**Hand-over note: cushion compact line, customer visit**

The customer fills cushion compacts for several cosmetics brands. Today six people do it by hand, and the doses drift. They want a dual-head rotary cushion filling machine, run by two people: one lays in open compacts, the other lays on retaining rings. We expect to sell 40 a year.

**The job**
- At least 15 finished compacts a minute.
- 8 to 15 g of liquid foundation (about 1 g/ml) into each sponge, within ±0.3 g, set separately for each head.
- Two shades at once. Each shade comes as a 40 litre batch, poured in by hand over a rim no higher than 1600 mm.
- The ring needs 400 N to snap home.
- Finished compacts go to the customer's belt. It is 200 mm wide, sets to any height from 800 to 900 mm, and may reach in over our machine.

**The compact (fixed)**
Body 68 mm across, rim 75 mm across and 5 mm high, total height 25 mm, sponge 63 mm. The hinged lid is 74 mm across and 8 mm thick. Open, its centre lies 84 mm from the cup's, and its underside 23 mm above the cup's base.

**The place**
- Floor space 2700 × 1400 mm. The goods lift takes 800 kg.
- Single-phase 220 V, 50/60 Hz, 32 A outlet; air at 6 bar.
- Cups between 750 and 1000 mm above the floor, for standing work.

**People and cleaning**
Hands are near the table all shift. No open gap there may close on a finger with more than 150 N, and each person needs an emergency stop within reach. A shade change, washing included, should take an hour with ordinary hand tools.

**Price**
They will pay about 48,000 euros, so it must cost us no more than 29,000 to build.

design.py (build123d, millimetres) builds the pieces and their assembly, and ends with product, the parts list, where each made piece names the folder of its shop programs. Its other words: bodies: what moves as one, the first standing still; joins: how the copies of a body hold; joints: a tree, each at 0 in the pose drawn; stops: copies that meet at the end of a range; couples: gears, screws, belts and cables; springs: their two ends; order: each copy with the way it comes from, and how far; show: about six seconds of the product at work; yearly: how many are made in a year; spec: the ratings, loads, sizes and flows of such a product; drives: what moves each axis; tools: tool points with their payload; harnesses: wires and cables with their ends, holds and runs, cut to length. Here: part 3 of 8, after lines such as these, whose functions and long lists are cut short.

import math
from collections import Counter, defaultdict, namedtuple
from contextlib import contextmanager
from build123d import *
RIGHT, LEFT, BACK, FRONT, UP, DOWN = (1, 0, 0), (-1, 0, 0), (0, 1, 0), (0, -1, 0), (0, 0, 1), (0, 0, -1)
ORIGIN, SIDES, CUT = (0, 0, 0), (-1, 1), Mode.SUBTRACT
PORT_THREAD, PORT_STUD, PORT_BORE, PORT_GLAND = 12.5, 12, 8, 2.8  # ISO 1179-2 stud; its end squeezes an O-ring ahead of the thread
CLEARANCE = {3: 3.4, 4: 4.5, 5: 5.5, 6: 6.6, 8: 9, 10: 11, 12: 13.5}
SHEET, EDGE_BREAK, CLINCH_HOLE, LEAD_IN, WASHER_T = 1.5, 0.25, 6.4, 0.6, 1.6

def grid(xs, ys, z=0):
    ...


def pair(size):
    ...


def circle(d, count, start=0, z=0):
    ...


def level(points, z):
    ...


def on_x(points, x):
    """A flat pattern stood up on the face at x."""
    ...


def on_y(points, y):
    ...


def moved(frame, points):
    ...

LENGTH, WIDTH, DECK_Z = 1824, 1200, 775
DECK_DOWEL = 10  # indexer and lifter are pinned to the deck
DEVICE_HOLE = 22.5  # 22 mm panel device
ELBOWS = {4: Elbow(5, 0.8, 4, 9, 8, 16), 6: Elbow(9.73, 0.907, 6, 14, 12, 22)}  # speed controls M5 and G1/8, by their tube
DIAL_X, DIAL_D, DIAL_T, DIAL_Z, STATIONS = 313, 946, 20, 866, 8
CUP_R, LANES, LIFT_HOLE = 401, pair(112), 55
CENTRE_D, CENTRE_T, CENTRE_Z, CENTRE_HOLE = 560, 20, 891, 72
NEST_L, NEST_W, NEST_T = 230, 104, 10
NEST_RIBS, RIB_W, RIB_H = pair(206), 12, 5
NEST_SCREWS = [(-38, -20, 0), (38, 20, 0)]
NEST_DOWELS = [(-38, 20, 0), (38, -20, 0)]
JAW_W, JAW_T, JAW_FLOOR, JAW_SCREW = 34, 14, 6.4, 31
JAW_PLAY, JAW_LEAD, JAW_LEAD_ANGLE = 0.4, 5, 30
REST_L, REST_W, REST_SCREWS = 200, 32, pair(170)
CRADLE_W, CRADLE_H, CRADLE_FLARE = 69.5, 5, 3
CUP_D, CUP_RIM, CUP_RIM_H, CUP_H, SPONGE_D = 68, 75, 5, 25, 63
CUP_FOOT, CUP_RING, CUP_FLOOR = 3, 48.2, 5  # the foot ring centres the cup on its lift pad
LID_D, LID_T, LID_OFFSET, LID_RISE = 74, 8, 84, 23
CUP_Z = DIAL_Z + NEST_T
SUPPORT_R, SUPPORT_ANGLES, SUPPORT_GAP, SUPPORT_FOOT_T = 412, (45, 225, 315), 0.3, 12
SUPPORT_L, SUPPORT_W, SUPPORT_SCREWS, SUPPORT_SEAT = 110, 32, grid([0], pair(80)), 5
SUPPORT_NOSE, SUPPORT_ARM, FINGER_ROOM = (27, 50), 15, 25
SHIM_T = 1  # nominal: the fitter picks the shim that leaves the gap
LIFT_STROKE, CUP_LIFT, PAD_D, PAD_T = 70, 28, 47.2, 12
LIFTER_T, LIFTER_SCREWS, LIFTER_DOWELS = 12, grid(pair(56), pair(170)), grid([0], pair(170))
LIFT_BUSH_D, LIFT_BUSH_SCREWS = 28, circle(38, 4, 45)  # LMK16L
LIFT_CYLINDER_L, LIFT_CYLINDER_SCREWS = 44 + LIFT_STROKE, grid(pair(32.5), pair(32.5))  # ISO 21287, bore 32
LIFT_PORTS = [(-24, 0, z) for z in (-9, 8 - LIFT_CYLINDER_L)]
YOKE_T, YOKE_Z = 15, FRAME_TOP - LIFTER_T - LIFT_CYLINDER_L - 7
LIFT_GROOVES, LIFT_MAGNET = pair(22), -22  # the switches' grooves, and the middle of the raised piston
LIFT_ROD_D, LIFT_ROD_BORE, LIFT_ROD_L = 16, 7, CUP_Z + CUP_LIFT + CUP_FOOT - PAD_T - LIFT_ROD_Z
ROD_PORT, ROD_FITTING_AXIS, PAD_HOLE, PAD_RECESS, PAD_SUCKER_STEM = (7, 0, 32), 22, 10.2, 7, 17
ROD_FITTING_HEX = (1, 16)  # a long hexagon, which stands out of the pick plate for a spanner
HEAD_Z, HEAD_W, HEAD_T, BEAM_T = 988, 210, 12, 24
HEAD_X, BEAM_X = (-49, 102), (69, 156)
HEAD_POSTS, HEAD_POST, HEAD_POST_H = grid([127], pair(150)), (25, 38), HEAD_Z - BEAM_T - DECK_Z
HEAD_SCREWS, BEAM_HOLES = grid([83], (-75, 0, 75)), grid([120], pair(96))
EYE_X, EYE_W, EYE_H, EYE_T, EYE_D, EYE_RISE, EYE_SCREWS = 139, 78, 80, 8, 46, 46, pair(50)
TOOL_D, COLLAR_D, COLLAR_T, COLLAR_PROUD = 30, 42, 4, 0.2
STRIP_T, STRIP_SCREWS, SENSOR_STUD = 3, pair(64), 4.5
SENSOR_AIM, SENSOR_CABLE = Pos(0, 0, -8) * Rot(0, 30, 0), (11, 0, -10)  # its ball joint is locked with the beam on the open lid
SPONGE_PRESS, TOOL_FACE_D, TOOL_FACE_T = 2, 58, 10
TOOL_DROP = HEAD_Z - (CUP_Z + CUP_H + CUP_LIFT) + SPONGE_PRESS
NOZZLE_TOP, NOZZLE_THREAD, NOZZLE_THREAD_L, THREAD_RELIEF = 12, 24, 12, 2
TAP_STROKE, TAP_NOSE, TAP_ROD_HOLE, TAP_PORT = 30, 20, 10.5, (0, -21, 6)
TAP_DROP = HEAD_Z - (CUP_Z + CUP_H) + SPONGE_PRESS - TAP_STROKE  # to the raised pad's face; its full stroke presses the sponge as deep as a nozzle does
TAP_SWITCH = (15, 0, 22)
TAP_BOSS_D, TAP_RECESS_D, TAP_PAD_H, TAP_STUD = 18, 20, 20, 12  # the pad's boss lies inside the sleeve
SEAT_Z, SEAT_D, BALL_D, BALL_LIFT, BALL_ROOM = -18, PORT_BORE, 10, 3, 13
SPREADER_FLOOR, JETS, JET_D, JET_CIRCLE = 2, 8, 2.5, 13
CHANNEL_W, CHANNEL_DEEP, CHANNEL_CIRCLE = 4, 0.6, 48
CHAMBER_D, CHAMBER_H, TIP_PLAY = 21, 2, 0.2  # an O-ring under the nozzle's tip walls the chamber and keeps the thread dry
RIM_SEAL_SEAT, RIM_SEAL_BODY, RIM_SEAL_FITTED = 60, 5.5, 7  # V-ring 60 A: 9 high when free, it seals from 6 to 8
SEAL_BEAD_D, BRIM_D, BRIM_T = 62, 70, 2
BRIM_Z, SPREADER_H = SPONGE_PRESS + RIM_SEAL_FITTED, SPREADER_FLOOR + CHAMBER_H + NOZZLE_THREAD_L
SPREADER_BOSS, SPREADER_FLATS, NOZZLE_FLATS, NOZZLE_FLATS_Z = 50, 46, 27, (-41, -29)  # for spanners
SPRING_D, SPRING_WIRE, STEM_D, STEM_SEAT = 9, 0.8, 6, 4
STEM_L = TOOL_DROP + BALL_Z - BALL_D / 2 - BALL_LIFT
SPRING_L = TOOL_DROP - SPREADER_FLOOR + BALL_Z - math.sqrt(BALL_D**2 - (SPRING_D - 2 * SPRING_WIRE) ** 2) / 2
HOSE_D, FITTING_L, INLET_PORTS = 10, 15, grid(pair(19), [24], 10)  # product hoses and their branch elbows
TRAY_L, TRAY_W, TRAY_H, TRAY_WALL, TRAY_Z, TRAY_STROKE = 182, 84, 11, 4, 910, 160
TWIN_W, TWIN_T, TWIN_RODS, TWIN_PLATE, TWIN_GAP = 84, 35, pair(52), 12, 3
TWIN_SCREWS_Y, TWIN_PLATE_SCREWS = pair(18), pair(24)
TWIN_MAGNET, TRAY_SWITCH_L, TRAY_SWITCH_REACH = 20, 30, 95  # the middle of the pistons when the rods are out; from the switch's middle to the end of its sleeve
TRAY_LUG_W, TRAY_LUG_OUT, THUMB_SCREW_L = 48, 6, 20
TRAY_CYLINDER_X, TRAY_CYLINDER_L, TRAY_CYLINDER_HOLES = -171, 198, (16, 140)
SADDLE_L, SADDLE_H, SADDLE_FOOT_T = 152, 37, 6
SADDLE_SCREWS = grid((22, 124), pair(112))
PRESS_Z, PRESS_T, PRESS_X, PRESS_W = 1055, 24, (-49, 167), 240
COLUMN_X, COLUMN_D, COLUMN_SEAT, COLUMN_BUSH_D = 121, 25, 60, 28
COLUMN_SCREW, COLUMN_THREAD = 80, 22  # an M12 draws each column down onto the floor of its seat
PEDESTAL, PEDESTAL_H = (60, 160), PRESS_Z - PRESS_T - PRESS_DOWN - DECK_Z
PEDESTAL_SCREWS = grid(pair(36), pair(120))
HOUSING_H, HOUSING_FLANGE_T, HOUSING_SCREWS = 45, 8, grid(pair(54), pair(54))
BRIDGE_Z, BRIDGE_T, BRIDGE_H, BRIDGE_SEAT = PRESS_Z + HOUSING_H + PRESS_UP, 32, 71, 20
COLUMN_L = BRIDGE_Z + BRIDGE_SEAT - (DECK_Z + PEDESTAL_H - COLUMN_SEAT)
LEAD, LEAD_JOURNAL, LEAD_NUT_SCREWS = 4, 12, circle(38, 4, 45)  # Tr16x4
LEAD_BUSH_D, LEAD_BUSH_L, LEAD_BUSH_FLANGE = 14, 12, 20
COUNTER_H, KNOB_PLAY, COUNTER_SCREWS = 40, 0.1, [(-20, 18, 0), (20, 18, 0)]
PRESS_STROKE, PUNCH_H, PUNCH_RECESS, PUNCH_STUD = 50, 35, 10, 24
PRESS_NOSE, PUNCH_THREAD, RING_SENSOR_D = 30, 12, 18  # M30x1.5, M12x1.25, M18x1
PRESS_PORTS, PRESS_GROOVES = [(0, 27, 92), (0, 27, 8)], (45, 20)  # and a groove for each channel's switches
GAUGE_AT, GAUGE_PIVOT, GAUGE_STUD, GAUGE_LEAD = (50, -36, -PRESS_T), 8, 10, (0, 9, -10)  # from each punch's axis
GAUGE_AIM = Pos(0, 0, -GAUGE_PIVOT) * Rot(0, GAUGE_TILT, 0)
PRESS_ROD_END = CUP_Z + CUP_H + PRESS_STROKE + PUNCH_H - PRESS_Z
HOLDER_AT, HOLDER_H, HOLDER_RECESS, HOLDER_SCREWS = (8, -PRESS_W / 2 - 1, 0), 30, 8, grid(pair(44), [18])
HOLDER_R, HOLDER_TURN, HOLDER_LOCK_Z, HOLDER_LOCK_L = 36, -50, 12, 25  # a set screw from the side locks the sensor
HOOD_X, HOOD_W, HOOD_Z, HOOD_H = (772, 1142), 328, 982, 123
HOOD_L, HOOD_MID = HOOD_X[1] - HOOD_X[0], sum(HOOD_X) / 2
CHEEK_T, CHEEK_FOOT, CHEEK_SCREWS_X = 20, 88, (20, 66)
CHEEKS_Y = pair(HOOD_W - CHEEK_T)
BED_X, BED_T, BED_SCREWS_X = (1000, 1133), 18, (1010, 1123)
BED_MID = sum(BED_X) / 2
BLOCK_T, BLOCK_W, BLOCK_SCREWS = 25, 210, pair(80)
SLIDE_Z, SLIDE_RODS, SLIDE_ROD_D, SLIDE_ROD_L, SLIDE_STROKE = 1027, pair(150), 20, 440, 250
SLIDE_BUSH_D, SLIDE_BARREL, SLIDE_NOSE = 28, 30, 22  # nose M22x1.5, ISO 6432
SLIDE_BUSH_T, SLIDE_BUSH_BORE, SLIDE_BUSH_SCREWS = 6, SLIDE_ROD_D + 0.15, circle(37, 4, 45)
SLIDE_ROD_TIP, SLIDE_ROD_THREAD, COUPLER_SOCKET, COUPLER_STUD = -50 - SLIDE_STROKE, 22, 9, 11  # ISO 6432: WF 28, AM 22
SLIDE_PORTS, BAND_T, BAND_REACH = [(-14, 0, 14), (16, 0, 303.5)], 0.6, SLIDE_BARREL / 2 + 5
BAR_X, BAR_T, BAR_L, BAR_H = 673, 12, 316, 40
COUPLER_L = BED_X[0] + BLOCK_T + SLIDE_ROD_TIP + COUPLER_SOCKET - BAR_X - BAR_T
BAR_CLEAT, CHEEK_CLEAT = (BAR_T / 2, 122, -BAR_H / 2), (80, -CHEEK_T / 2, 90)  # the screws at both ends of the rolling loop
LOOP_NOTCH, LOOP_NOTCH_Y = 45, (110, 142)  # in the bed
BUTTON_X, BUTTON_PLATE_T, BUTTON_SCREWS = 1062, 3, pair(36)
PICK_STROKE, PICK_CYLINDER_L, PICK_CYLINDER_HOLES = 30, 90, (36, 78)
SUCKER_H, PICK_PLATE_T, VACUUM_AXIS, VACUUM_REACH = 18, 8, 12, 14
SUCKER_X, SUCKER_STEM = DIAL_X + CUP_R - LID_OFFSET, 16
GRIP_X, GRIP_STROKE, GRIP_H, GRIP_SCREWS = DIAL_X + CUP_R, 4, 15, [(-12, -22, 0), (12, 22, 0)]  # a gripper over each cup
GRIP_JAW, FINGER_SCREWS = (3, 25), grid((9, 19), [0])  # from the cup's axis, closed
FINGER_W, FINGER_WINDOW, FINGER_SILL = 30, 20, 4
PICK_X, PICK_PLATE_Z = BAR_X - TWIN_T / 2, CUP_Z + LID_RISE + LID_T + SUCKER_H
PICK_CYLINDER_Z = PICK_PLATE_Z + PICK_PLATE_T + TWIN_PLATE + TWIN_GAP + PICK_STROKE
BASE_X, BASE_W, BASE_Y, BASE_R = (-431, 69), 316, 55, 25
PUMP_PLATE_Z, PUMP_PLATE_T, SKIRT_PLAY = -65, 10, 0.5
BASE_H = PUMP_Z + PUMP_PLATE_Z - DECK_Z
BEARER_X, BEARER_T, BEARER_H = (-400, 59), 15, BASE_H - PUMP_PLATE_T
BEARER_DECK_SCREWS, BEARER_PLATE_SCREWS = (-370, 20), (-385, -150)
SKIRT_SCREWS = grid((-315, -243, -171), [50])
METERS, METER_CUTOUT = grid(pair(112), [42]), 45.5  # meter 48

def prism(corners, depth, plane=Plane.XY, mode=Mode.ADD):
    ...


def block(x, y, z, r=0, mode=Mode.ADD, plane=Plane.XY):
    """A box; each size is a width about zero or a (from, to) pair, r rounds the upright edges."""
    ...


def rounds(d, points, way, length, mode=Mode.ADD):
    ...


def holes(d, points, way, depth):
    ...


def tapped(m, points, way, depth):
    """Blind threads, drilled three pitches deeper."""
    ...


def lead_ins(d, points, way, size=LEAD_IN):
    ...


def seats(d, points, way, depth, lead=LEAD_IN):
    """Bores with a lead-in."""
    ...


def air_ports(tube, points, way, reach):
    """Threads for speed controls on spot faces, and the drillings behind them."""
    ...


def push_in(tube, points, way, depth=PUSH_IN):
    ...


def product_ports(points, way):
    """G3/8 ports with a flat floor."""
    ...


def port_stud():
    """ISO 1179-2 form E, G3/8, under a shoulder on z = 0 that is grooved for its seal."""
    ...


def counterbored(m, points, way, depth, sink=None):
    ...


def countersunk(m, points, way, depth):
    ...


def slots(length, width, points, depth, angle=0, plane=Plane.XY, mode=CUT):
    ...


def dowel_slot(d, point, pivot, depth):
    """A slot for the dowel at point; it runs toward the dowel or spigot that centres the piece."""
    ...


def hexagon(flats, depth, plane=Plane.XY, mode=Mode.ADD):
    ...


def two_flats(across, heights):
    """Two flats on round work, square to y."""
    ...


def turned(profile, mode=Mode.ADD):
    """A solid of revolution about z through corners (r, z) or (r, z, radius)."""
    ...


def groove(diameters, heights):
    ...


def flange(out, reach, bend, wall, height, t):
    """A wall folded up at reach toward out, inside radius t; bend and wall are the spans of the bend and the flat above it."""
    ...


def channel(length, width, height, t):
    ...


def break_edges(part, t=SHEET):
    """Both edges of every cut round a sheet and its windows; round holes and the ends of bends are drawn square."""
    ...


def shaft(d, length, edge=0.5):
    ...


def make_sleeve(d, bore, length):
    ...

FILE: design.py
def make_dial_support():
    """Its nose stands just clear of the dial's rim, outside the track of the lift holes, and takes the load when a station presses."""
    high = DIAL_Z - DIAL_T - SUPPORT_GAP - DECK_Z - SHIM_T
    neck = high - FINGER_ROOM
    stem = [(SUPPORT_L / 2, 0), (SUPPORT_L / 2, SUPPORT_FOOT_T), (19, SUPPORT_FOOT_T, 4.5), (19, neck)]
    nose = [(19, neck), (19, high - 1), (15, high)]
    with BuildPart() as part:
        for half, depth in ((stem, SUPPORT_W), (nose, SUPPORT_NOSE)):
            prism(half + [(-c[0], *c[1:]) for c in half[::-1]], depth, Plane.YZ)
        block((0, SUPPORT_NOSE[1]), 38, (neck - SUPPORT_ARM, neck))
        counterbored(8, level(SUPPORT_SCREWS, SUPPORT_FOOT_T), DOWN, SUPPORT_FOOT_T, SUPPORT_FOOT_T - SUPPORT_SEAT)
    return part.part


def make_support_shim():
    with BuildPart() as part:
        block(SUPPORT_W, SUPPORT_L, (0, SHIM_T), 1)
        holes(CLEARANCE[8], SUPPORT_SCREWS, UP, SHIM_T)
    return part.part


def make_nest_base():
    with BuildPart() as part:
        block(NEST_W, NEST_L, (0, NEST_T), 2)
        for y in NEST_RIBS:
            block(NEST_W - 16, RIB_W - 0.2, (NEST_T, NEST_T + RIB_H), 3, plane=Plane((0, y, 0)))
        holes(LIFT_HOLE, grid([0], LANES), UP, NEST_T)
        countersunk(6, level(NEST_SCREWS, NEST_T), DOWN, NEST_T)
        holes(6, NEST_DOWELS[1:] + grid(pair(2 * JAW_SCREW), [0]), UP, NEST_T)
        dowel_slot(6, *NEST_DOWELS, NEST_T)
    return part.part


def make_nest_jaw(bevelled=True):
    """Slides on the base's ribs to suit the cup, and is locked by one screw in its slot. A bevel leads the cup in."""
    seat = (CUP_D + JAW_PLAY) / 2
    with BuildPart() as part:
        block((NEST_W / 2 - JAW_W, NEST_W / 2), NEST_L, (0, JAW_T), 2)
        holes(2 * seat, grid([0], LANES), UP, JAW_T)
        if bevelled:
            with Locations(*grid([0], LANES, JAW_T - JAW_LEAD / 2)):
                Cone(seat, seat + JAW_LEAD * math.tan(math.radians(JAW_LEAD_ANGLE)), JAW_LEAD, mode=CUT)
        for y in NEST_RIBS:
            block(NEST_W - 8, RIB_W, (0, RIB_H + 0.3), 3, CUT, Plane((0, y, 0)))
        slots(14, CLEARANCE[6], [(JAW_SCREW, 0)], (0, JAW_T))
        slots(20, 12.5, [(JAW_SCREW, 0)], (JAW_FLOOR, JAW_T))
    return part.part


def make_lid_rest():
    """Each lid lies in a notch of both walls, which turns the compact square to its nest."""
    floor, half = NEST_T + LID_RISE, CRADLE_W / 2
    top, mouth = floor + CRADLE_H, half + CRADLE_FLARE
    with BuildPart() as part:
        channel(REST_L, REST_W, top, SHEET)
        for x in LANES:
            prism([(x - half, floor), (x + half, floor), (x + mouth, top), (x - mouth, top)], REST_W, Plane.XZ, CUT)
        fillet(part.edges().filter_by(Axis.Y).group_by(Axis.Z)[-1], 2)
        holes(CLEARANCE[6], grid(REST_SCREWS, [0]), UP, SHEET)
    return part.part


def make_cushion_cup():
    with BuildPart() as part:
        turned([(0, CUP_FOOT), (CUP_RING / 2, CUP_FOOT), (CUP_RING / 2, 0), (CUP_D / 2, 0, 2), (CUP_D / 2, CUP_H - CUP_RIM_H), (CUP_RIM / 2, CUP_H - CUP_RIM_H),
                (CUP_RIM / 2, CUP_H), (SPONGE_D / 2, CUP_H), (SPONGE_D / 2, CUP_FLOOR), (0, CUP_FLOOR)])
        block((LID_D / 2 - LID_OFFSET - 3, 1 - CUP_RIM / 2), 18, (LID_RISE - 2, LID_RISE))
    return part.part


def make_sponge():
    with BuildPart() as part:
        turned([(0, CUP_FLOOR), (SPONGE_D / 2, CUP_FLOOR), (SPONGE_D / 2, CUP_H, 1.5), (0, CUP_H)])
    return part.part


def make_cup_lid():
    with BuildPart() as part:
        turned([(0, 0), (LID_D / 2, 0), (LID_D / 2, LID_T, 2), (0, LID_T)])
    return part.part


# ---------------------------------------------------------------- cup lifter
def make_lifter_plate():
    with BuildPart() as part:
        block(80, 194, (0, LIFTER_T), 5)
        holes(CLEARANCE[8], LIFTER_SCREWS, UP, LIFTER_T)
        holes(DECK_DOWEL, LIFTER_DOWELS, UP, LIFTER_T)
        seats(LIFT_BUSH_D, grid([0], LANES), UP, LIFTER_T)
        holes(4, [p for y in LANES for p in moved(Pos(0, y), LIFT_BUSH_SCREWS)], UP, LIFTER_T)
        counterbored(6, level(LIFT_CYLINDER_SCREWS, LIFTER_T), DOWN, LIFTER_T, 7)
    return part.part


def make_lift_bush():
    with BuildPart() as part:
        block(37, 37, (-6, 0), 3)
        rounds(LIFT_BUSH_D, [ORIGIN], UP, 64)
        holes(LIFT_ROD_D + 0.04, [(0, 0, -6)], UP, 70)
        holes(CLEARANCE[4], LIFT_BUSH_SCREWS, DOWN, 6)
    return part.part


def make_bush_seal():
    """V-ring round a lift bush. Its lip is drawn before the deck, z = 0, bends it up."""
    r = LIFT_BUSH_D / 2 - 0.2
    with BuildPart() as part:
        turned([(r, 1.5), (r + 3.6, -0.5), (r + 4.2, 0.4), (r + 1.5, 2.3), (r + 4.2, 2.3), (r + 4.2, 4.5), (r + 2, 6), (r, 6)])
    return part.part


def make_lift_cylinder():
    """Hangs by its rear cap, z = 0."""
    with BuildPart() as part:
        block(48, 48, (-LIFT_CYLINDER_L, 0), 5)
        holes(32, [(0, 0, -16)], DOWN, LIFT_STROKE + 12)
        holes(12.1, [(0, 0, -LIFT_CYLINDER_L)], UP, 20)
        holes(6, LIFT_CYLINDER_SCREWS, DOWN, 14)
        air_ports(6, LIFT_PORTS, RIGHT, 14)
        holes(3, [(-11.5, 0, -8)], DOWN, LIFT_CYLINDER_L - 15)
        for y in LIFT_GROOVES:
            block((-24, -19), (y - 2.5, y + 2.5), (-LIFT_CYLINDER_L, 0), mode=CUT)
    return part.part


def make_lift_piston():
    with BuildPart() as part:
        rounds(31.9, [(0, 0, -16)], DOWN, 12)
        rounds(12, [(0, 0, -16)], DOWN, LIFT_CYLINDER_L - 9)
        holes(8, [(0, 0, -LIFT_CYLINDER_L - 7)], UP, 14)
    return part.part


def make_lift_yoke():
    with BuildPart() as part:
        block(30, 140, (0, YOKE_T), 4)
        holes(CLEARANCE[8], [ORIGIN], UP, YOKE_T)
        holes(CLEARANCE[10], grid([0], LANES), UP, YOKE_T)
    return part.part


def make_lift_rod():
    """Its bore leads the vacuum up to the pad; the setting stud, set in sealant, shuts the lower end."""
    flat, _, z = ROD_PORT
    with BuildPart() as part:
        shaft(LIFT_ROD_D, LIFT_ROD_L)
        holes(LIFT_ROD_BORE, [ORIGIN], UP, LIFT_ROD_L)
        tapped(10, [ORIGIN], UP, 18)
        tapped(10, [(0, 0, LIFT_ROD_L)], DOWN, 15)
        block((flat, LIFT_ROD_D), LIFT_ROD_D, (z - 6, z + 6), mode=CUT)
        holes(5, [ROD_PORT], LEFT, flat)
    return part.part


def make_lift_pad():
    with BuildPart() as part:
        shaft(PAD_D, PAD_T, 1.5)
        holes(34, [(0, 0, PAD_T)], DOWN, PAD_RECESS)
        holes(PAD_HOLE, [ORIGIN], UP, PAD_T)
    return part.part


def make_pad_sucker():
    """Its shoulder, z = 0, clamps the pad to the rod. The lip is drawn pulled flat by a compact; free, it stands 1.5 higher."""
    with BuildPart() as part:
        turned([(2, -PAD_SUCKER_STEM), (5, -PAD_SUCKER_STEM), (5, 0), (8, 0), (8, 2), (15, PAD_RECESS), (13, PAD_RECESS), (7, 4), (2, 4)])
        hexagon(5, (0, 4), mode=CUT)
    return part.part


def vacuum_outlets(sides, axis):
    for side in sides:
        rounds(7.5, [(0, 0, axis)], (0, side, 0), VACUUM_REACH)
        push_in(4, [(0, side * VACUUM_REACH, axis)], (0, -side, 0), VACUUM_REACH - 4)


def make_rod_fitting(outlets):
    stud = ELBOWS[4].stud
    with BuildPart() as part:
        rounds(5, [ORIGIN], DOWN, stud)
        rounds(8, [ORIGIN], UP, ROD_FITTING_AXIS + 5)
        hexagon(9, ROD_FITTING_HEX)
        vacuum_outlets(outlets, ROD_FITTING_AXIS)
        holes(3, [(0, 0, -stud)], UP, stud + ROD_FITTING_AXIS + 2)
    return part.part


# ---------------------------------------------------------------- filling and tapping heads
def make_head_post():
    with BuildPart() as part:
        block(*HEAD_POST, (0, HEAD_POST_H))
        tapped(10, [ORIGIN], UP, 22)
        tapped(8, [(0, 0, HEAD_POST_H)], DOWN, 18)
    return part.part


def make_head_beam():
    """Its top is z = 0; the tool plate lies in its rebate."""
    inner, outer = BEAM_X
    with BuildPart() as part:
        prism([(inner, -HEAD_W / 2), (outer, -HEAD_W / 2, 20), (outer, HEAD_W / 2, 20), (inner, HEAD_W / 2)], (-BEAM_T, 0))
        block(HEAD_X, HEAD_W, (-HEAD_T, 0), mode=CUT)
        counterbored(8, HEAD_POSTS, DOWN, BEAM_T, 9)
        holes(6, HEAD_SCREWS + BEAM_HOLES, DOWN, BEAM_T)
        holes(CLEARANCE[4], grid([EYE_X], EYE_SCREWS), DOWN, BEAM_T)
    return part.part


def tool_plate():
    block(HEAD_X, HEAD_W, (-HEAD_T, 0), 3)
    counterbored(6, HEAD_SCREWS, DOWN, HEAD_T, 7)
    holes(TOOL_D, grid([0], LANES), DOWN, HEAD_T)
    holes(COLLAR_D + 0.4, grid([0], LANES), DOWN, COLLAR_T)
    holes(6, grid(STRIP_SCREWS, [lane + y for lane in LANES for y in STRIP_SCREWS]), DOWN, HEAD_T)


def make_nozzle_plate():
    with BuildPart() as part:
        tool_plate()
    return part.part


def make_tapping_plate():
    with BuildPart() as part:
        tool_plate()
        for y in LANES:
            block((HEAD_X[0], 0), TOOL_D, (-HEAD_T, 0), mode=CUT, plane=Plane((0, y, 0)))
    return part.part


def make_hose_eye():
    with BuildPart() as part:
        prism([(-EYE_W / 2, 0), (EYE_W / 2, 0), (EYE_W / 2, EYE_H, 32), (-EYE_W / 2, EYE_H, 32)], EYE_T, Plane.YZ)
        holes(EYE_D, [(-EYE_T / 2, 0, EYE_RISE)], RIGHT, EYE_T)
        tapped(4, grid([0], EYE_SCREWS), UP, 13)
    return part.part


def make_clamp_strip():
    """Holds a tool's collar down in its seat; the tool is toward -y."""
    with BuildPart() as part:
        block(80, (-14, 9), (0, STRIP_T), 8)
        holes(CLEARANCE[6], grid(STRIP_SCREWS, [0]), UP, STRIP_T)
    return part.part


def tool_stem(end):
    """Head, collar and shank of a nozzle or tapping sleeve; the plate's top is z = 0."""
    shank = TOOL_D / 2 - 0.05
    turned([(0, end), (shank, end), (shank, -COLLAR_T), (COLLAR_D / 2, -COLLAR_T), (COLLAR_D / 2, COLLAR_PROUD), (17.5, COLLAR_PROUD),
                (17.5, NOZZLE_TOP - 1), (16.5, NOZZLE_TOP), (0, NOZZLE_TOP)])


def make_nozzle():
    shoulder = SPREADER_H - TOOL_DROP
    with BuildPart() as part:
        tool_stem(shoulder)
        rounds(NOZZLE_THREAD, [(0, 0, shoulder)], DOWN, NOZZLE_THREAD_L)  # M24x1
        groove((NOZZLE_THREAD - 1.6, NOZZLE_THREAD), (shoulder - THREAD_RELIEF, shoulder))
        two_flats(NOZZLE_FLATS, NOZZLE_FLATS_Z)
        product_ports([(0, 0, NOZZLE_TOP)], DOWN)
        holes(SEAT_D, [ORIGIN], DOWN, TOOL_DROP)
        holes(BALL_ROOM, [(0, 0, SEAT_Z)], DOWN, TOOL_DROP)
    return part.part


def make_spreader():
    """Channels in its face lead each jet out over the sponge. The rim seal is stretched into the groove between its bead and its brim."""
    face, bead, seat, brim, boss = (d / 2 for d in (TOOL_FACE_D, SEAL_BEAD_D, RIM_SEAL_SEAT, BRIM_D, SPREADER_BOSS))
    ledge, land = BRIM_Z - RIM_SEAL_BODY, SPREADER_FLOOR + CHAMBER_H - TIP_PLAY
    with BuildPart() as part:
        turned([(0, 0), (face - 1, 0), (bead, ledge - 0.5), (bead, ledge), (seat, ledge), (seat, BRIM_Z), (brim, BRIM_Z), (brim, BRIM_Z + BRIM_T),
                (boss, BRIM_Z + BRIM_T), (boss, SPREADER_H), (0, SPREADER_H)])
        two_flats(SPREADER_FLATS, (BRIM_Z + BRIM_T, SPREADER_H))
        holes(CHAMBER_D, [(0, 0, SPREADER_FLOOR)], UP, SPREADER_H)
        holes(NOZZLE_THREAD, [(0, 0, land)], UP, SPREADER_H)
        groove((NOZZLE_THREAD - 1, NOZZLE_THREAD + 0.4), (land, land + THREAD_RELIEF))
        holes(JET_D, circle(JET_CIRCLE, JETS), UP, SPREADER_FLOOR)
        holes(STEM_SEAT, [ORIGIN], UP, SPREADER_FLOOR)
        with BuildSketch():
            with PolarLocations((JET_CIRCLE + CHANNEL_CIRCLE) / 4, JETS):
                SlotCenterToCenter((CHANNEL_CIRCLE - JET_CIRCLE) / 2, CHANNEL_W)
        extrude(amount=CHANNEL_DEEP, mode=CUT)
    return part.part


def make_rim_seal():
    """Its back is z = 0. Its lip lies lightly on the cup's rim: it lets the sponge's air out, and holds the thick emulsion back."""
    r, lip = RIM_SEAL_SEAT / 2 - 0.2, -RIM_SEAL_FITTED - 0.5
    with BuildPart() as part:
        turned([(r, 0), (r, -RIM_SEAL_BODY), (r + 1.8, -RIM_SEAL_BODY), (r + 4.5, lip), (r + 5.2, lip + 0.9), (r + 2, -3.8), (r + 5.2, -3.5), (r + 5.2, -2), (r + 3.2, 0)])
    return part.part


def make_ball_stop():
    """Its spigot is driven into the spreader and welded right through, which leaves no crevice; it guides the spring and ends the ball's lift."""
    spigot, r = STEM_SEAT / 2 + 0.01, STEM_D / 2
    with BuildPart() as part:
        turned([(0, 0), (spigot - 0.2, 0), (spigot, 0.2), (spigot, SPREADER_FLOOR), (r, SPREADER_FLOOR), (r, STEM_L - 1), (r - 1, STEM_L), (0, STEM_L)])
    return part.part


def make_nozzle_inlet():
    """Branch elbow: two union nuts toward +y over one G3/8 stud."""
    (left, mouth, axis), (right, _, _) = INLET_PORTS
    with BuildPart() as part:
        rounds(22, [ORIGIN], UP, axis)
        slots(right - left + 18, 18, [(0, axis)], (11 - mouth, 9), plane=Plane.XZ, mode=Mode.ADD)
        for port in INLET_PORTS:
            hexagon(16, (0, 11), Plane(port, UP, FRONT))
        slots(right - left + 7, 7, [(0, axis)], (FITTING_L - mouth, 4), plane=Plane.XZ)
        port_stud()
        holes(PORT_BORE, [ORIGIN], UP, axis)
        holes(HOSE_D, INLET_PORTS, FRONT, FITTING_L)
    return part.part

def make_nozzle_spring():
    return make_sleeve(SPRING_D, SPRING_D - 2 * SPRING_WIRE, SPRING_L)


def make_ball():
    with BuildPart() as part:
        Sphere(BALL_D / 2)
    return part.part


def make_tapping_sleeve():
    with BuildPart() as part:
        tool_stem(TOOL_FACE_T - TAP_DROP + 1)
        holes(NOZZLE_THREAD, [(0, 0, NOZZLE_TOP)], DOWN, TAP_NOSE + 3)  # M24x1 cylinder nose
        holes(NOZZLE_THREAD - 1, [(0, 0, NOZZLE_TOP)], DOWN, TAP_NOSE + 6)
        lead_ins(NOZZLE_THREAD, [(0, 0, NOZZLE_TOP)], DOWN)
        holes(TAP_ROD_HOLE, [ORIGIN], DOWN, TOOL_DROP)
        holes(TAP_RECESS_D, [(0, 0, TAP_PAD_H - TAP_DROP + 1)], DOWN, TAP_PAD_H)
    return part.part


def make_tapping_pad():
    """Its wet face is closed; it screws off the rod's stud by hand for washing."""
    with BuildPart() as part:
        shaft(TOOL_FACE_D, TOOL_FACE_T, 1)
        shaft(TAP_BOSS_D, TAP_PAD_H)
        tapped(6, [(0, 0, TAP_PAD_H)], DOWN, TAP_STUD + 2)
    return part.part


def make_tap_cylinder():
    """Screw-in cylinder with spring return, bore 16; its shoulder is z = 0."""
    top = TAP_STROKE - 6
    with BuildPart() as part:
        turned([(5.05, -TAP_NOSE), (12, -TAP_NOSE), (12, 0), (22, 0), (22, 12, 3), (15, 14), (15, 27, 3), (10, 28), (10, 37, 2), (0, 37),
                (0, top), (8, top), (8, -14), (5.05, -14)])
        air_ports(4, [TAP_PORT], BACK, 12)
        holes(2, [(0, -8.5, TAP_PORT[2])], UP, top - TAP_PORT[2])
        block((-5, 0), 30, 5, mode=CUT, plane=Plane(TAP_SWITCH))  # switch groove
    return part.part


TAP_ROD_END = TAP_PAD_H - TAP_DROP - NOZZLE_TOP


def make_tap_piston():
    with BuildPart() as part:
        rounds(15.9, [(0, 0, TAP_STROKE - 14)], UP, 8)
        rounds(10, [(0, 0, TAP_ROD_END)], UP, TAP_STROKE - 14 - TAP_ROD_END)
        rounds(6, [(0, 0, TAP_ROD_END)], DOWN, TAP_STUD)
    return part.part


def make_cup_sensor():
    """It looks down and toward -x."""
    with BuildPart() as part:
        with Locations(SENSOR_AIM * Pos(0, 0, -15)):
            Cylinder(11, 26)
        fillet(part.edges().filter_by(GeomType.CIRCLE).sort_by(Axis.Z)[0], 4)
        turned([(0, SENSOR_STUD), (3, SENSOR_STUD), (3, 0), (6, 0), (6, -14), (0, -14)])
    return part.part


# ---------------------------------------------------------------- drip tray
def twin_ports(stroke):
    return grid((7, stroke + 32), [TWIN_W / 2], 10)


def make_twin_cylinder(length, stroke, holes_x):
    """Twin-rod cylinder lying on z = 0; the rods leave its face x = 0 toward -x."""
    with BuildPart() as part:
        block((0, length), TWIN_W, (0, TWIN_T))
        holes(20, grid([14], TWIN_RODS, TWIN_T / 2), RIGHT, stroke + 12)
        holes(10.1, grid([0], TWIN_RODS, TWIN_T / 2), RIGHT, 14)
        holes(21, grid([length], TWIN_RODS, TWIN_T / 2), LEFT, 2.5)  # over the end plugs
        for y in (*pair(40), *pair(70)):  # switch grooves
            block((0, length), (y - 2.5, y + 2.5), (TWIN_T - 5, TWIN_T), mode=CUT)
        counterbored(5, grid(holes_x, TWIN_SCREWS_Y, TWIN_T), DOWN, TWIN_T, 5)
        air_ports(4, twin_ports(stroke), FRONT, TWIN_W / 2 + TWIN_RODS[1])
        holes(2.5, grid([7], TWIN_RODS, 10), RIGHT, stroke + 25)
    return part.part


def make_twin_rods(stroke):
    """Drawn retracted."""
    face = -TWIN_GAP - TWIN_PLATE
    with BuildPart() as part:
        block((face, -TWIN_GAP), TWIN_W, (0.5, TWIN_T - 0.5))
        rounds(10, grid([-TWIN_GAP], TWIN_RODS, TWIN_T / 2), RIGHT, stroke + 20)
        rounds(19.9, grid([14 + stroke], TWIN_RODS, TWIN_T / 2), RIGHT, 12)
        holes(5, grid([face], TWIN_PLATE_SCREWS, TWIN_T / 2), RIGHT, TWIN_PLATE)
        holes(5, grid([face + TWIN_PLATE / 2], pair(TWIN_W - 14), 0.5), UP, 12)
    return part.part


def make_cylinder_switch():
    with BuildPart() as part:
        block(TRAY_SWITCH_L, 5, 5)
        rounds(4.5, [ORIGIN], RIGHT, TRAY_SWITCH_REACH)
    return part.part


def make_tray_saddle():
    with BuildPart() as part:
        block((0, SADDLE_L), 134, (0, SADDLE_FOOT_T), 3)
        block((0, SADDLE_L), TWIN_W + 2, (0, SADDLE_H))
        slots(30, CLEARANCE[6], SADDLE_SCREWS, (0, SADDLE_FOOT_T))
        tapped(5, grid(TRAY_CYLINDER_HOLES, TWIN_SCREWS_Y, SADDLE_H), DOWN, 13)
    return part.part


TRAY_SCREW_Z = CENTRE_Z + SADDLE_H + TWIN_T / 2 - TRAY_Z
TRAY_SCREWS = grid([TRAY_W / 2 - TRAY_WALL], TWIN_PLATE_SCREWS, TRAY_SCREW_Z)


def make_drip_tray():
    """Two thumb screws hold its lug to the face of the rods' plate; without them it lifts straight out."""
    lug = (TRAY_W / 2 - TRAY_WALL, TRAY_W / 2 + TRAY_LUG_OUT)
    root = [(lug[1], TRAY_LUG_W / 2), (TRAY_W / 2, TRAY_LUG_W / 2 + TRAY_LUG_OUT, 16), (TRAY_W / 2, TWIN_W / 2), (lug[0], TWIN_W / 2)]
    with BuildPart() as part:
        slots(TRAY_L, TRAY_W, [ORIGIN], (0, TRAY_H), 90, mode=Mode.ADD)
        prism([(c[0], -c[1], *c[2:]) for c in root[::-1]] + root, (0, TRAY_H))
        block(lug, TRAY_LUG_W, (0, TRAY_SCREW_Z + 7.5))
        slots(TRAY_L - 2 * TRAY_WALL, TRAY_W - 2 * TRAY_WALL, [ORIGIN], (3, TRAY_H), 90)
        holes(CLEARANCE[5], TRAY_SCREWS, RIGHT, TRAY_WALL + TRAY_LUG_OUT)
    return part.part


def make_thumb_screw():
    """DIN 464, M5."""
    with BuildPart() as part:
        turned([(0, -THUMB_SCREW_L), (2.5, -THUMB_SCREW_L), (2.5, 0), (5, 0), (5, 7.5), (10, 7.5, 0.5), (10, 11.5, 0.5), (0, 11.5)])
    return part.part


# ---------------------------------------------------------------- ring press
def make_press_pedestal():
    with BuildPart() as part:
        block(*PEDESTAL, (0, PEDESTAL_H))
        tapped(10, PEDESTAL_SCREWS, UP, 22)
        seats(COLUMN_D, grid([0], LANES, PEDESTAL_H), DOWN, COLUMN_SEAT)
        holes(20, [(0, 0, PEDESTAL_H)], DOWN, 20)
        counterbored(12, grid([0], LANES), UP, PEDESTAL_H, PEDESTAL_H - COLUMN_SEAT + COLUMN_THREAD - COLUMN_SCREW)
    return part.part


def make_press_column():
    with BuildPart() as part:
        shaft(COLUMN_D - 0.02, COLUMN_L, 1)
        tapped(8, [(0, 0, COLUMN_L)], DOWN, 18)
        tapped(12, [ORIGIN], UP, COLUMN_THREAD + 3)
    return part.part


def make_press_plate():
    """Its top is z = 0."""
    with BuildPart() as part:
        block(PRESS_X, PRESS_W, (-PRESS_T, 0), 20)
        holes(PRESS_NOSE, grid([0], LANES), DOWN, PRESS_T)
        holes(COLUMN_D + 2, grid([COLUMN_X], LANES), DOWN, PRESS_T)
        holes(6, [p for y in LANES for p in moved(Pos(COLUMN_X, y), HOUSING_SCREWS)], DOWN, PRESS_T)
        holes(26, [(COLUMN_X, 0, 0)], DOWN, PRESS_T)
        tapped(5, moved(Pos(COLUMN_X, 0), LEAD_NUT_SCREWS), DOWN, 13)
        holes(CLEARANCE[5], moved(Pos(HOLDER_AT), HOLDER_SCREWS), DOWN, PRESS_T)
        holes(24, [HOLDER_AT], DOWN, PRESS_T)
        holes(6, moved(Pos(GAUGE_AT), grid([0], LANES)), UP, PRESS_T)
    return part.part


def make_bush_housing():
    with BuildPart() as part:
        block(74, 74, (0, HOUSING_FLANGE_T), 10)
        rounds(44, [ORIGIN], UP, HOUSING_H)
        seats(COLUMN_BUSH_D, [(0, 0, HOUSING_H)], DOWN, HOUSING_H)
        holes(CLEARANCE[6], HOUSING_SCREWS, UP, HOUSING_FLANGE_T)
    return part.part


def make_press_bridge():
    with BuildPart() as part:
        block(74, 172, (0, BRIDGE_T), 8)
        block(74, 62, (BRIDGE_T, BRIDGE_H))
        seats(COLUMN_D, grid([0], LANES), UP, BRIDGE_SEAT)
        holes(CLEARANCE[8], grid([0], LANES), UP, BRIDGE_T)
        holes(LEAD_BUSH_D, [ORIGIN], UP, BRIDGE_H)
        for z, way in ((0, UP), (BRIDGE_H, DOWN)):
            holes(LEAD_BUSH_FLANGE + 1, [(0, 0, z)], way, (LEAD_BUSH_D - LEAD_JOURNAL) / 2)
        tapped(5, level(COUNTER_SCREWS, BRIDGE_H), DOWN, 13)
    return part.part


def make_lead_screw():
    """Its shoulder, z = 0, bears on the bridge's lower bush."""
    with BuildPart() as part:
        rounds(16, [ORIGIN], DOWN, 108)
        rounds(LEAD_JOURNAL - 0.05, [ORIGIN], UP, BRIDGE_H + COUNTER_H + 24)
        block((5, 7), 12, (BRIDGE_H + COUNTER_H + 4, BRIDGE_H + COUNTER_H + 24), mode=CUT)
    return part.part


def make_lead_nut():
    with BuildPart() as part:
        block(48, 36, (0, 10), 4)
        rounds(25.95, [ORIGIN], DOWN, 22)
        holes(16.1, [(0, 0, 10)], DOWN, 32)
        holes(CLEARANCE[5], LEAD_NUT_SCREWS, UP, 10)
    return part.part


def make_height_counter():
    """Position counter on a clamping base."""
    with BuildPart() as part:
        block(56, 52, (0, 18), 3)
        block(50, 48, (18, 22), 3)
        block(54, 52, (22, COUNTER_H), 3)
        holes(12.1, [ORIGIN], UP, COUNTER_H)
        counterbored(5, level(COUNTER_SCREWS, COUNTER_H), DOWN, COUNTER_H, 10)
        holes(6, [(0, 0, 31)], RIGHT, 27)
    return part.part


def make_lock_screw():
    """Its tip is z = 0."""
    with BuildPart() as part:
        rounds(6, [ORIGIN], UP, 24)
        rounds(14, [(0, 0, 24)], UP, 10)
        block(7, 34, (26, 34), 3)
    return part.part


def make_hand_knob():
    with BuildPart() as part:
        turned([(6, 0), (15, 0), (15, 26, 6), (41, 40, 8), (41, 64, 10), (0, 64), (0, 25), (6, 25)])
        holes(6, [(0, 0, 13)], RIGHT, 16)
    return part.part


def make_press_cylinder():
    """Round-body cylinder with a stroke-setting cap; it screws down onto z = 0 by its nose."""
    with BuildPart() as part:
        turned([(8.05, -22), (15, -22), (15, 0), (28, 0), (28, 104, 2), (24, 104), (24, 110), (28.5, 110), (28.5, 141, 3), (0, 141),
                (0, 30 + PRESS_STROKE), (20, 30 + PRESS_STROKE), (20, 15), (8.05, 15)])
        air_ports(6, PRESS_PORTS, FRONT, 14)
        holes(3, [(0, 14, 7)], UP, 86)
        for angle in PRESS_GROOVES:
            block((23, 29), 5, (14, 100), mode=CUT, plane=Plane.XY.rotated((0, 0, angle)))
    return part.part


def make_press_piston():
    with BuildPart() as part:
        rounds(39.9, [(0, 0, 15 + PRESS_STROKE)], UP, 15)
        rounds(16, [(0, 0, PRESS_ROD_END)], UP, 15 + PRESS_STROKE - PRESS_ROD_END)
        rounds(PUNCH_THREAD, [(0, 0, PRESS_ROD_END)], DOWN, PUNCH_STUD)
    return part.part


def make_ring_punch():
    with BuildPart() as part:
        turned([(0, PUNCH_RECESS), (29, PUNCH_RECESS, 2), (29, 0), (35, 0), (36, 1), (36, PUNCH_H - 2), (34, PUNCH_H), (0, PUNCH_H)])
        holes(PUNCH_THREAD, [ORIGIN], UP, PUNCH_H)
    return part.part


def make_sensor_holder():
    """Both compacts pass under its sensor as they leave the press: it finds a ring that has stuck to its punch."""
    with BuildPart() as part:
        turned([(0, 0), (HOLDER_R, 0), (HOLDER_R, HOLDER_H, 3), (23, HOLDER_H), (23, HOLDER_H - HOLDER_RECESS), (0, HOLDER_H - HOLDER_RECESS)])
        holes(RING_SENSOR_D, [ORIGIN], UP, HOLDER_H)
        tapped(5, moved(Rot(0, 0, -HOLDER_TURN), HOLDER_SCREWS), UP, 14)
        holes(6, [(HOLDER_R, 0, HOLDER_LOCK_Z)], LEFT, HOLDER_R)
    return part.part


def make_ring_gauge():
    """It looks past the raised punch at the ring. As it rides on the head, it measures the very gap that the punch will close."""
    with BuildPart() as part:
        with Locations(GAUGE_AIM * Pos(0, 0, -17)):
            Box(20, 18, 30)
        turned([(0, GAUGE_STUD), (3, GAUGE_STUD), (3, 0), (6, 0), (6, -14), (0, -14)])
    return part.part


def make_barrel_sensor(d, length, head):
    with BuildPart() as part:
        rounds(d, [ORIGIN], DOWN, length)
        hexagon(head, (0, 5))
    return part.part


# ---------------------------------------------------------------- extractor
def make_front_cheek():
    """Drawn from the foot's inner corner."""
    high = HOOD_Z - DECK_Z
    with BuildPart() as part:
        prism([(0, 0), (CHEEK_FOOT, 0), (CHEEK_FOOT, 116, 35), (HOOD_L, high - 18), (HOOD_L, high), (0, high)], CHEEK_T, Plane.XZ)
        tapped(8, grid(CHEEK_SCREWS_X, [0]), UP, 22)
        tapped(6, grid([x - HOOD_X[0] for x in BED_SCREWS_X], [0], high), DOWN, 16)
    return part.part


def make_rear_cheek():
    with BuildPart() as part:
        add(make_front_cheek())
        tapped(4, [CHEEK_CLEAT], BACK, 8)
    return part.part


BED_Y = (SHEET + BUTTON_PLATE_T + 0.5 - HOOD_W / 2, HOOD_W / 2 - SHEET)
BLOCKS_X = (BED_X[0] + BLOCK_T / 2, BED_X[1] - BLOCK_T / 2)
BED_EDGE_SCREWS = grid([BUTTON_X + x for x in BUTTON_SCREWS], [HOOD_Z + BED_T / 2])


def make_slide_bed():
    here = Pos(-BED_MID, 0, -HOOD_Z)
    with BuildPart() as part:
        block(BED_X[1] - BED_X[0], 2 * BED_Y[1], (0, BED_T))
        block(88, (-HOOD_W, BED_Y[0]), (0, BED_T), 3.5, CUT, Plane((BUTTON_X - BED_MID, 0, 0)))  # seat of the button plate
        block(2 * LOOP_NOTCH, LOOP_NOTCH_Y, (0, BED_T), 10, CUT, Plane((BED_X[0] - BED_MID, 0, 0)))
        holes(CLEARANCE[6], moved(here, grid(BED_SCREWS_X, CHEEKS_Y, HOOD_Z)), UP, BED_T)
        counterbored(8, moved(here, grid(BLOCKS_X, BLOCK_SCREWS, HOOD_Z)), UP, BED_T, 9)
        tapped(5, moved(here, on_y(BED_EDGE_SCREWS, BED_Y[0])), BACK, 11)
        tapped(5, moved(here, on_y(BED_EDGE_SCREWS, BED_Y[1])), FRONT, 11)
    return part.part


def slide_block(centre_hole, flange_side):
    """The origin is on the cylinder's axis."""
    foot = HOOD_Z + BED_T - SLIDE_Z
    with BuildPart() as part:
        block(BLOCK_T, BLOCK_W, (foot, 28))
        for side in SIDES:
            seats(SLIDE_BUSH_D, grid([side * BLOCK_T / 2], SLIDE_RODS), (-side, 0, 0), BLOCK_T)
        holes(centre_hole, [(-BLOCK_T / 2, 0, 0)], RIGHT, BLOCK_T)
        tapped(8, grid([0], BLOCK_SCREWS, foot), UP, 20)
        for y in SLIDE_RODS:
            tapped(3, on_x(moved(Pos(y, 0), SLIDE_BUSH_SCREWS), flange_side * BLOCK_T / 2), (-flange_side, 0, 0), 8)
    return part.part


def make_inner_block():
    return slide_block(SLIDE_NOSE, -1)


def make_outer_block():
    return slide_block(38, 1)


def make_slide_bush():
    bore, seat = SLIDE_BUSH_BORE / 2, SLIDE_BUSH_D / 2 - 0.02
    with BuildPart() as part:
        turned([(bore, -BLOCK_T), (seat - 0.5, -BLOCK_T), (seat, 1.5 - BLOCK_T), (seat, 0), (23, 0), (23, SLIDE_BUSH_T, 1), (bore, SLIDE_BUSH_T)])
        countersunk(3, level(SLIDE_BUSH_SCREWS, SLIDE_BUSH_T), DOWN, SLIDE_BUSH_T)
    return part.part


def make_slide_rod():
    with BuildPart() as part:
        shaft(SLIDE_ROD_D, SLIDE_ROD_L, 1)
        tapped(8, [ORIGIN], UP, 18)
    return part.part


def make_slide_cylinder():
    """ISO 6432, bore 25; the nose's shoulder is z = 0."""
    with BuildPart() as part:
        turned([(5.05, -22), (11, -22), (11, 0), (SLIDE_BARREL / 2, 0), (SLIDE_BARREL / 2, 298), (17, 298), (17, 310, 2), (11, 310), (11, 316), (0, 316),
                (0, 42 + SLIDE_STROKE), (12.5, 42 + SLIDE_STROKE), (12.5, 28), (5.05, 28)])
        for side, port in zip(SIDES, SLIDE_PORTS):
            air_ports(6, [port], (-side, 0, 0), 7)
            holes(3, [(side * 10, 0, port[2])], (0, 0, -side), 15)
    return part.part


def make_slide_piston():
    with BuildPart() as part:
        rounds(24.9, [(0, 0, 28)], UP, 14)
        rounds(10, [(0, 0, SLIDE_ROD_TIP)], UP, 28 - SLIDE_ROD_TIP)
    return part.part


def make_rod_coupler():
    """Floats, so that the slide rods alone guide the cross bar, whose face is z = 0."""
    with BuildPart() as part:
        turned([(0, -COUPLER_STUD), (5, -COUPLER_STUD), (5, 12), (12, 12, 2), (12, COUPLER_L - 12, 2), (0, COUPLER_L - 12)])
        hexagon(17, (COUPLER_L - 12, COUPLER_L))
        holes(10, [(0, 0, COUPLER_L)], DOWN, COUPLER_SOCKET + 1)
    return part.part


def make_cross_bar():
    """The origin is on the cylinder's axis, in the face toward the dial."""
    with BuildPart() as part:
        slots(BAR_L, BAR_H, [ORIGIN], (0, BAR_T), plane=Plane.YZ, mode=Mode.ADD)
        block(TWIN_W, (0, BAR_H), (0, BAR_T), 3, plane=Plane.YZ)
        fillet([e for e in part.edges().filter_by(Axis.X) if abs(e.center().Z - BAR_H / 2) < 0.01 and abs(e.center().Y) < TWIN_W], 4)
        slots(26, 18, grid(pair(BAR_L - 48), [0]), (0, BAR_T), plane=Plane.YZ)
        holes(CLEARANCE[8], grid([0], SLIDE_RODS), RIGHT, BAR_T)
        holes(10, [ORIGIN], RIGHT, BAR_T)  # M10x1.25 rod thread
        holes(5, on_x(grid(TWIN_SCREWS_Y, [PICK_CYLINDER_Z + z - SLIDE_Z for z in PICK_CYLINDER_HOLES]), 0), RIGHT, BAR_T)
        tapped(4, [BAR_CLEAT], UP, 7)
    return part.part


def make_pick_plate():
    """An arm reaches over each cup."""
    cups = grid([GRIP_X - PICK_X], LANES)
    end = GRIP_X - PICK_X + 20
    with BuildPart() as part:
        block((SUCKER_X - PICK_X - 12, end), 172, (0, PICK_PLATE_T), 10)
        block((22, 2 * end), 52, (0, PICK_PLATE_T), 10, CUT)
        holes(CLEARANCE[5], grid([0], TWIN_PLATE_SCREWS), UP, PICK_PLATE_T)
        holes(8, grid([SUCKER_X - PICK_X], LANES), UP, PICK_PLATE_T)
        holes(12, cups, UP, PICK_PLATE_T)
        holes(CLEARANCE[4], [p for cup in cups for p in moved(Pos(cup), GRIP_SCREWS)], UP, PICK_PLATE_T)
    return part.part


def make_suction_cup():
    """Drawn pressed onto a lid; free, its bellows is 3 longer."""
    with BuildPart() as part:
        turned([(14, 0), (16, 0), (9, 6), (13, 9), (8, 13), (8, SUCKER_H), (4, SUCKER_H), (4, SUCKER_H + SUCKER_STEM), (1.5, SUCKER_H + SUCKER_STEM), (1.5, 4), (8, 4)])
    return part.part


def make_cup_gripper():
    """Hangs by its back, z = 0; its jaws slide along y. Air opens them and a spring shuts them, so a stop drops no cup."""
    with BuildPart() as part:
        block(32, 64, (1 - GRIP_H, 0), 2)
        for side in SIDES:
            way = (side * GRIP_JAW[0], side * (GRIP_JAW[1] + GRIP_STROKE))
            block(12.1, way, (-GRIP_H, -8), mode=CUT)
            block(16.1, way, (-11.05, -7.95), mode=CUT)
        holes(4, GRIP_SCREWS, DOWN, 10)
        air_ports(4, [ORIGIN], DOWN, 7)
    return part.part


def make_gripper_jaw():
    """It opens toward +x."""
    with BuildPart() as part:
        block(GRIP_JAW, 12, (-GRIP_H, -8))
        block(GRIP_JAW, 16, (-11, -8))
        holes(3, level(FINGER_SCREWS, -GRIP_H), UP, 6)
    return part.part


def make_gripper_finger():
    """Drawn upside down, as it is folded. The cup's rim enters its window: the sides centre the cup, and the sill lies under the rim."""
    inside, rim = math.sqrt(CUP_RIM**2 - FINGER_WINDOW**2) / 2, PICK_PLATE_Z - GRIP_H - CUP_Z - CUP_H
    sill = rim + CUP_RIM_H + 0.5
    with BuildPart() as part:
        block((GRIP_JAW[0], inside - SHEET), FINGER_W, (0, SHEET))
        flange(RIGHT, inside + SHEET, FINGER_W, FINGER_W, sill + FINGER_SILL, SHEET)
        block((inside, inside + SHEET), FINGER_WINDOW, (rim - 1, sill), mode=CUT)
        holes(CLEARANCE[3], FINGER_SCREWS, UP, SHEET)
    return part.part


def make_vacuum_fitting(outlets):
    """Screws onto a suction cup's stem."""
    with BuildPart() as part:
        rounds(12, [ORIGIN], UP, VACUUM_AXIS + 4)
        vacuum_outlets(outlets, VACUUM_AXIS)
        holes(8, [ORIGIN], UP, 9)
        holes(3.2, [ORIGIN], UP, VACUUM_AXIS + 2)
    return part.part


def make_extractor_hood(deburred=True):
    """Drawn upside down, as it is folded: its top is z = 0, and y is toward the front. It is open toward the dial."""
    t, axis = SHEET, HOOD_Z + HOOD_H - SLIDE_Z
    with BuildPart() as part:
        block((-HOOD_L / 2, HOOD_L / 2 - 2 * t), HOOD_W - 4 * t, (0, t))
        flange(RIGHT, HOOD_L / 2, HOOD_W - 4 * t, HOOD_W - 2 * t - 0.6, HOOD_H, t)
        for side in SIDES:
            flange((0, side, 0), HOOD_W / 2, (-side * HOOD_L / 2, side * (HOOD_L / 2 - 2 * t)), HOOD_L, HOOD_H, t)
        for y in pair(236):  # sight slots
            block((-152, 134), (y - 6, y + 6), (0, t), 2, CUT)
        for width, places in ((54, SLIDE_RODS), (66, [0])):
            slots(2 * (HOOD_H - axis) + width, width, grid(places, [HOOD_H]), (HOOD_L / 2 - t, HOOD_L / 2), 90, Plane.YZ)
        slots(2 * (HOOD_H - axis) + 66, 66, [(BUTTON_X - HOOD_MID, HOOD_H)], (-HOOD_W / 2, t - HOOD_W / 2), 90, Plane.XZ)
        holes(CLEARANCE[5], grid([BUTTON_X - HOOD_MID + x for x in BUTTON_SCREWS], [-HOOD_W / 2], HOOD_H - BED_T / 2), BACK, t)
        if deburred:
            break_edges(part)
    return part.part


def make_button_plate():
    with BuildPart() as part:
        block(80, (HOOD_Z - SLIDE_Z, 40), (0, BUTTON_PLATE_T), 2)
        holes(DEVICE_HOLE, [ORIGIN], UP, BUTTON_PLATE_T)
        holes(CLEARANCE[5], grid(BUTTON_SCREWS, [HOOD_Z + BED_T / 2 - SLIDE_Z]), UP, BUTTON_PLATE_T)
    return part.part


def make_stop_button():
    """The loader's emergency stop: its flat mushroom stands clear of the hood, and latches."""
    with BuildPart() as part:
        turned([(0, -40), (11, -40), (11, 0), (15, 0), (15, 2), (10, 2), (10, 6), (24, 6), (24, 13, 3), (18, 13), (18, 11), (0, 11)])
    return part.part


def make_stop_button_cap():
    with BuildPart() as part:
        turned([(0, 11), (17.8, 11), (17.8, 14, 1), (0, 14)])
    return part.part


# ---------------------------------------------------------------- dosing pumps
def base_outline(inset, front, y=0):
    """The plan of a pump: square in front, rounded behind."""
    back, half, r = BASE_X[0] + inset, BASE_W / 2 - inset, BASE_R - inset
    return [(back, y - half, r), (front, y - half), (front, y + half), (back, y + half, r)]


def wrapper(front, high):
    prism(base_outline(0, front), (0, high))
    prism(base_outline(SHEET, front), (0, high), mode=CUT)


def make_pump_bearer():
    with BuildPart() as part:
        block(BEARER_X, BEARER_T, (0, BEARER_H))
        tapped(8, grid(BEARER_DECK_SCREWS, [0]), UP, 22)
        tapped(6, grid(BEARER_PLATE_SCREWS, [0], BEARER_H), DOWN, 14)
        holes(6, on_y(SKIRT_SCREWS, -BEARER_T / 2), BACK, BEARER_T)
    return part.part


def make_pump_skirt(deburred=True):
    with BuildPart() as part:
        wrapper(BASE_X[1], BASE_H)
        holes(CLEARANCE[6], on_y(SKIRT_SCREWS, -BASE_W / 2), BACK, BASE_W)
        if deburred:
            break_edges(part)
    return part.part


def make_pump_face():
    with BuildPart() as part:
        block(PUMP_PLATE_T, BASE_W - 2 * (SHEET + SKIRT_PLAY), (0, BEARER_H))
        for y, z, _ in METERS:
            block(METER_CUTOUT, METER_CUTOUT, PUMP_PLATE_T, 2, CUT, Plane((0, y, z), x_dir=BACK, z_dir=RIGHT))
        tapped(5, [(0, 0, BEARER_H)], DOWN, 13)
    return part.part
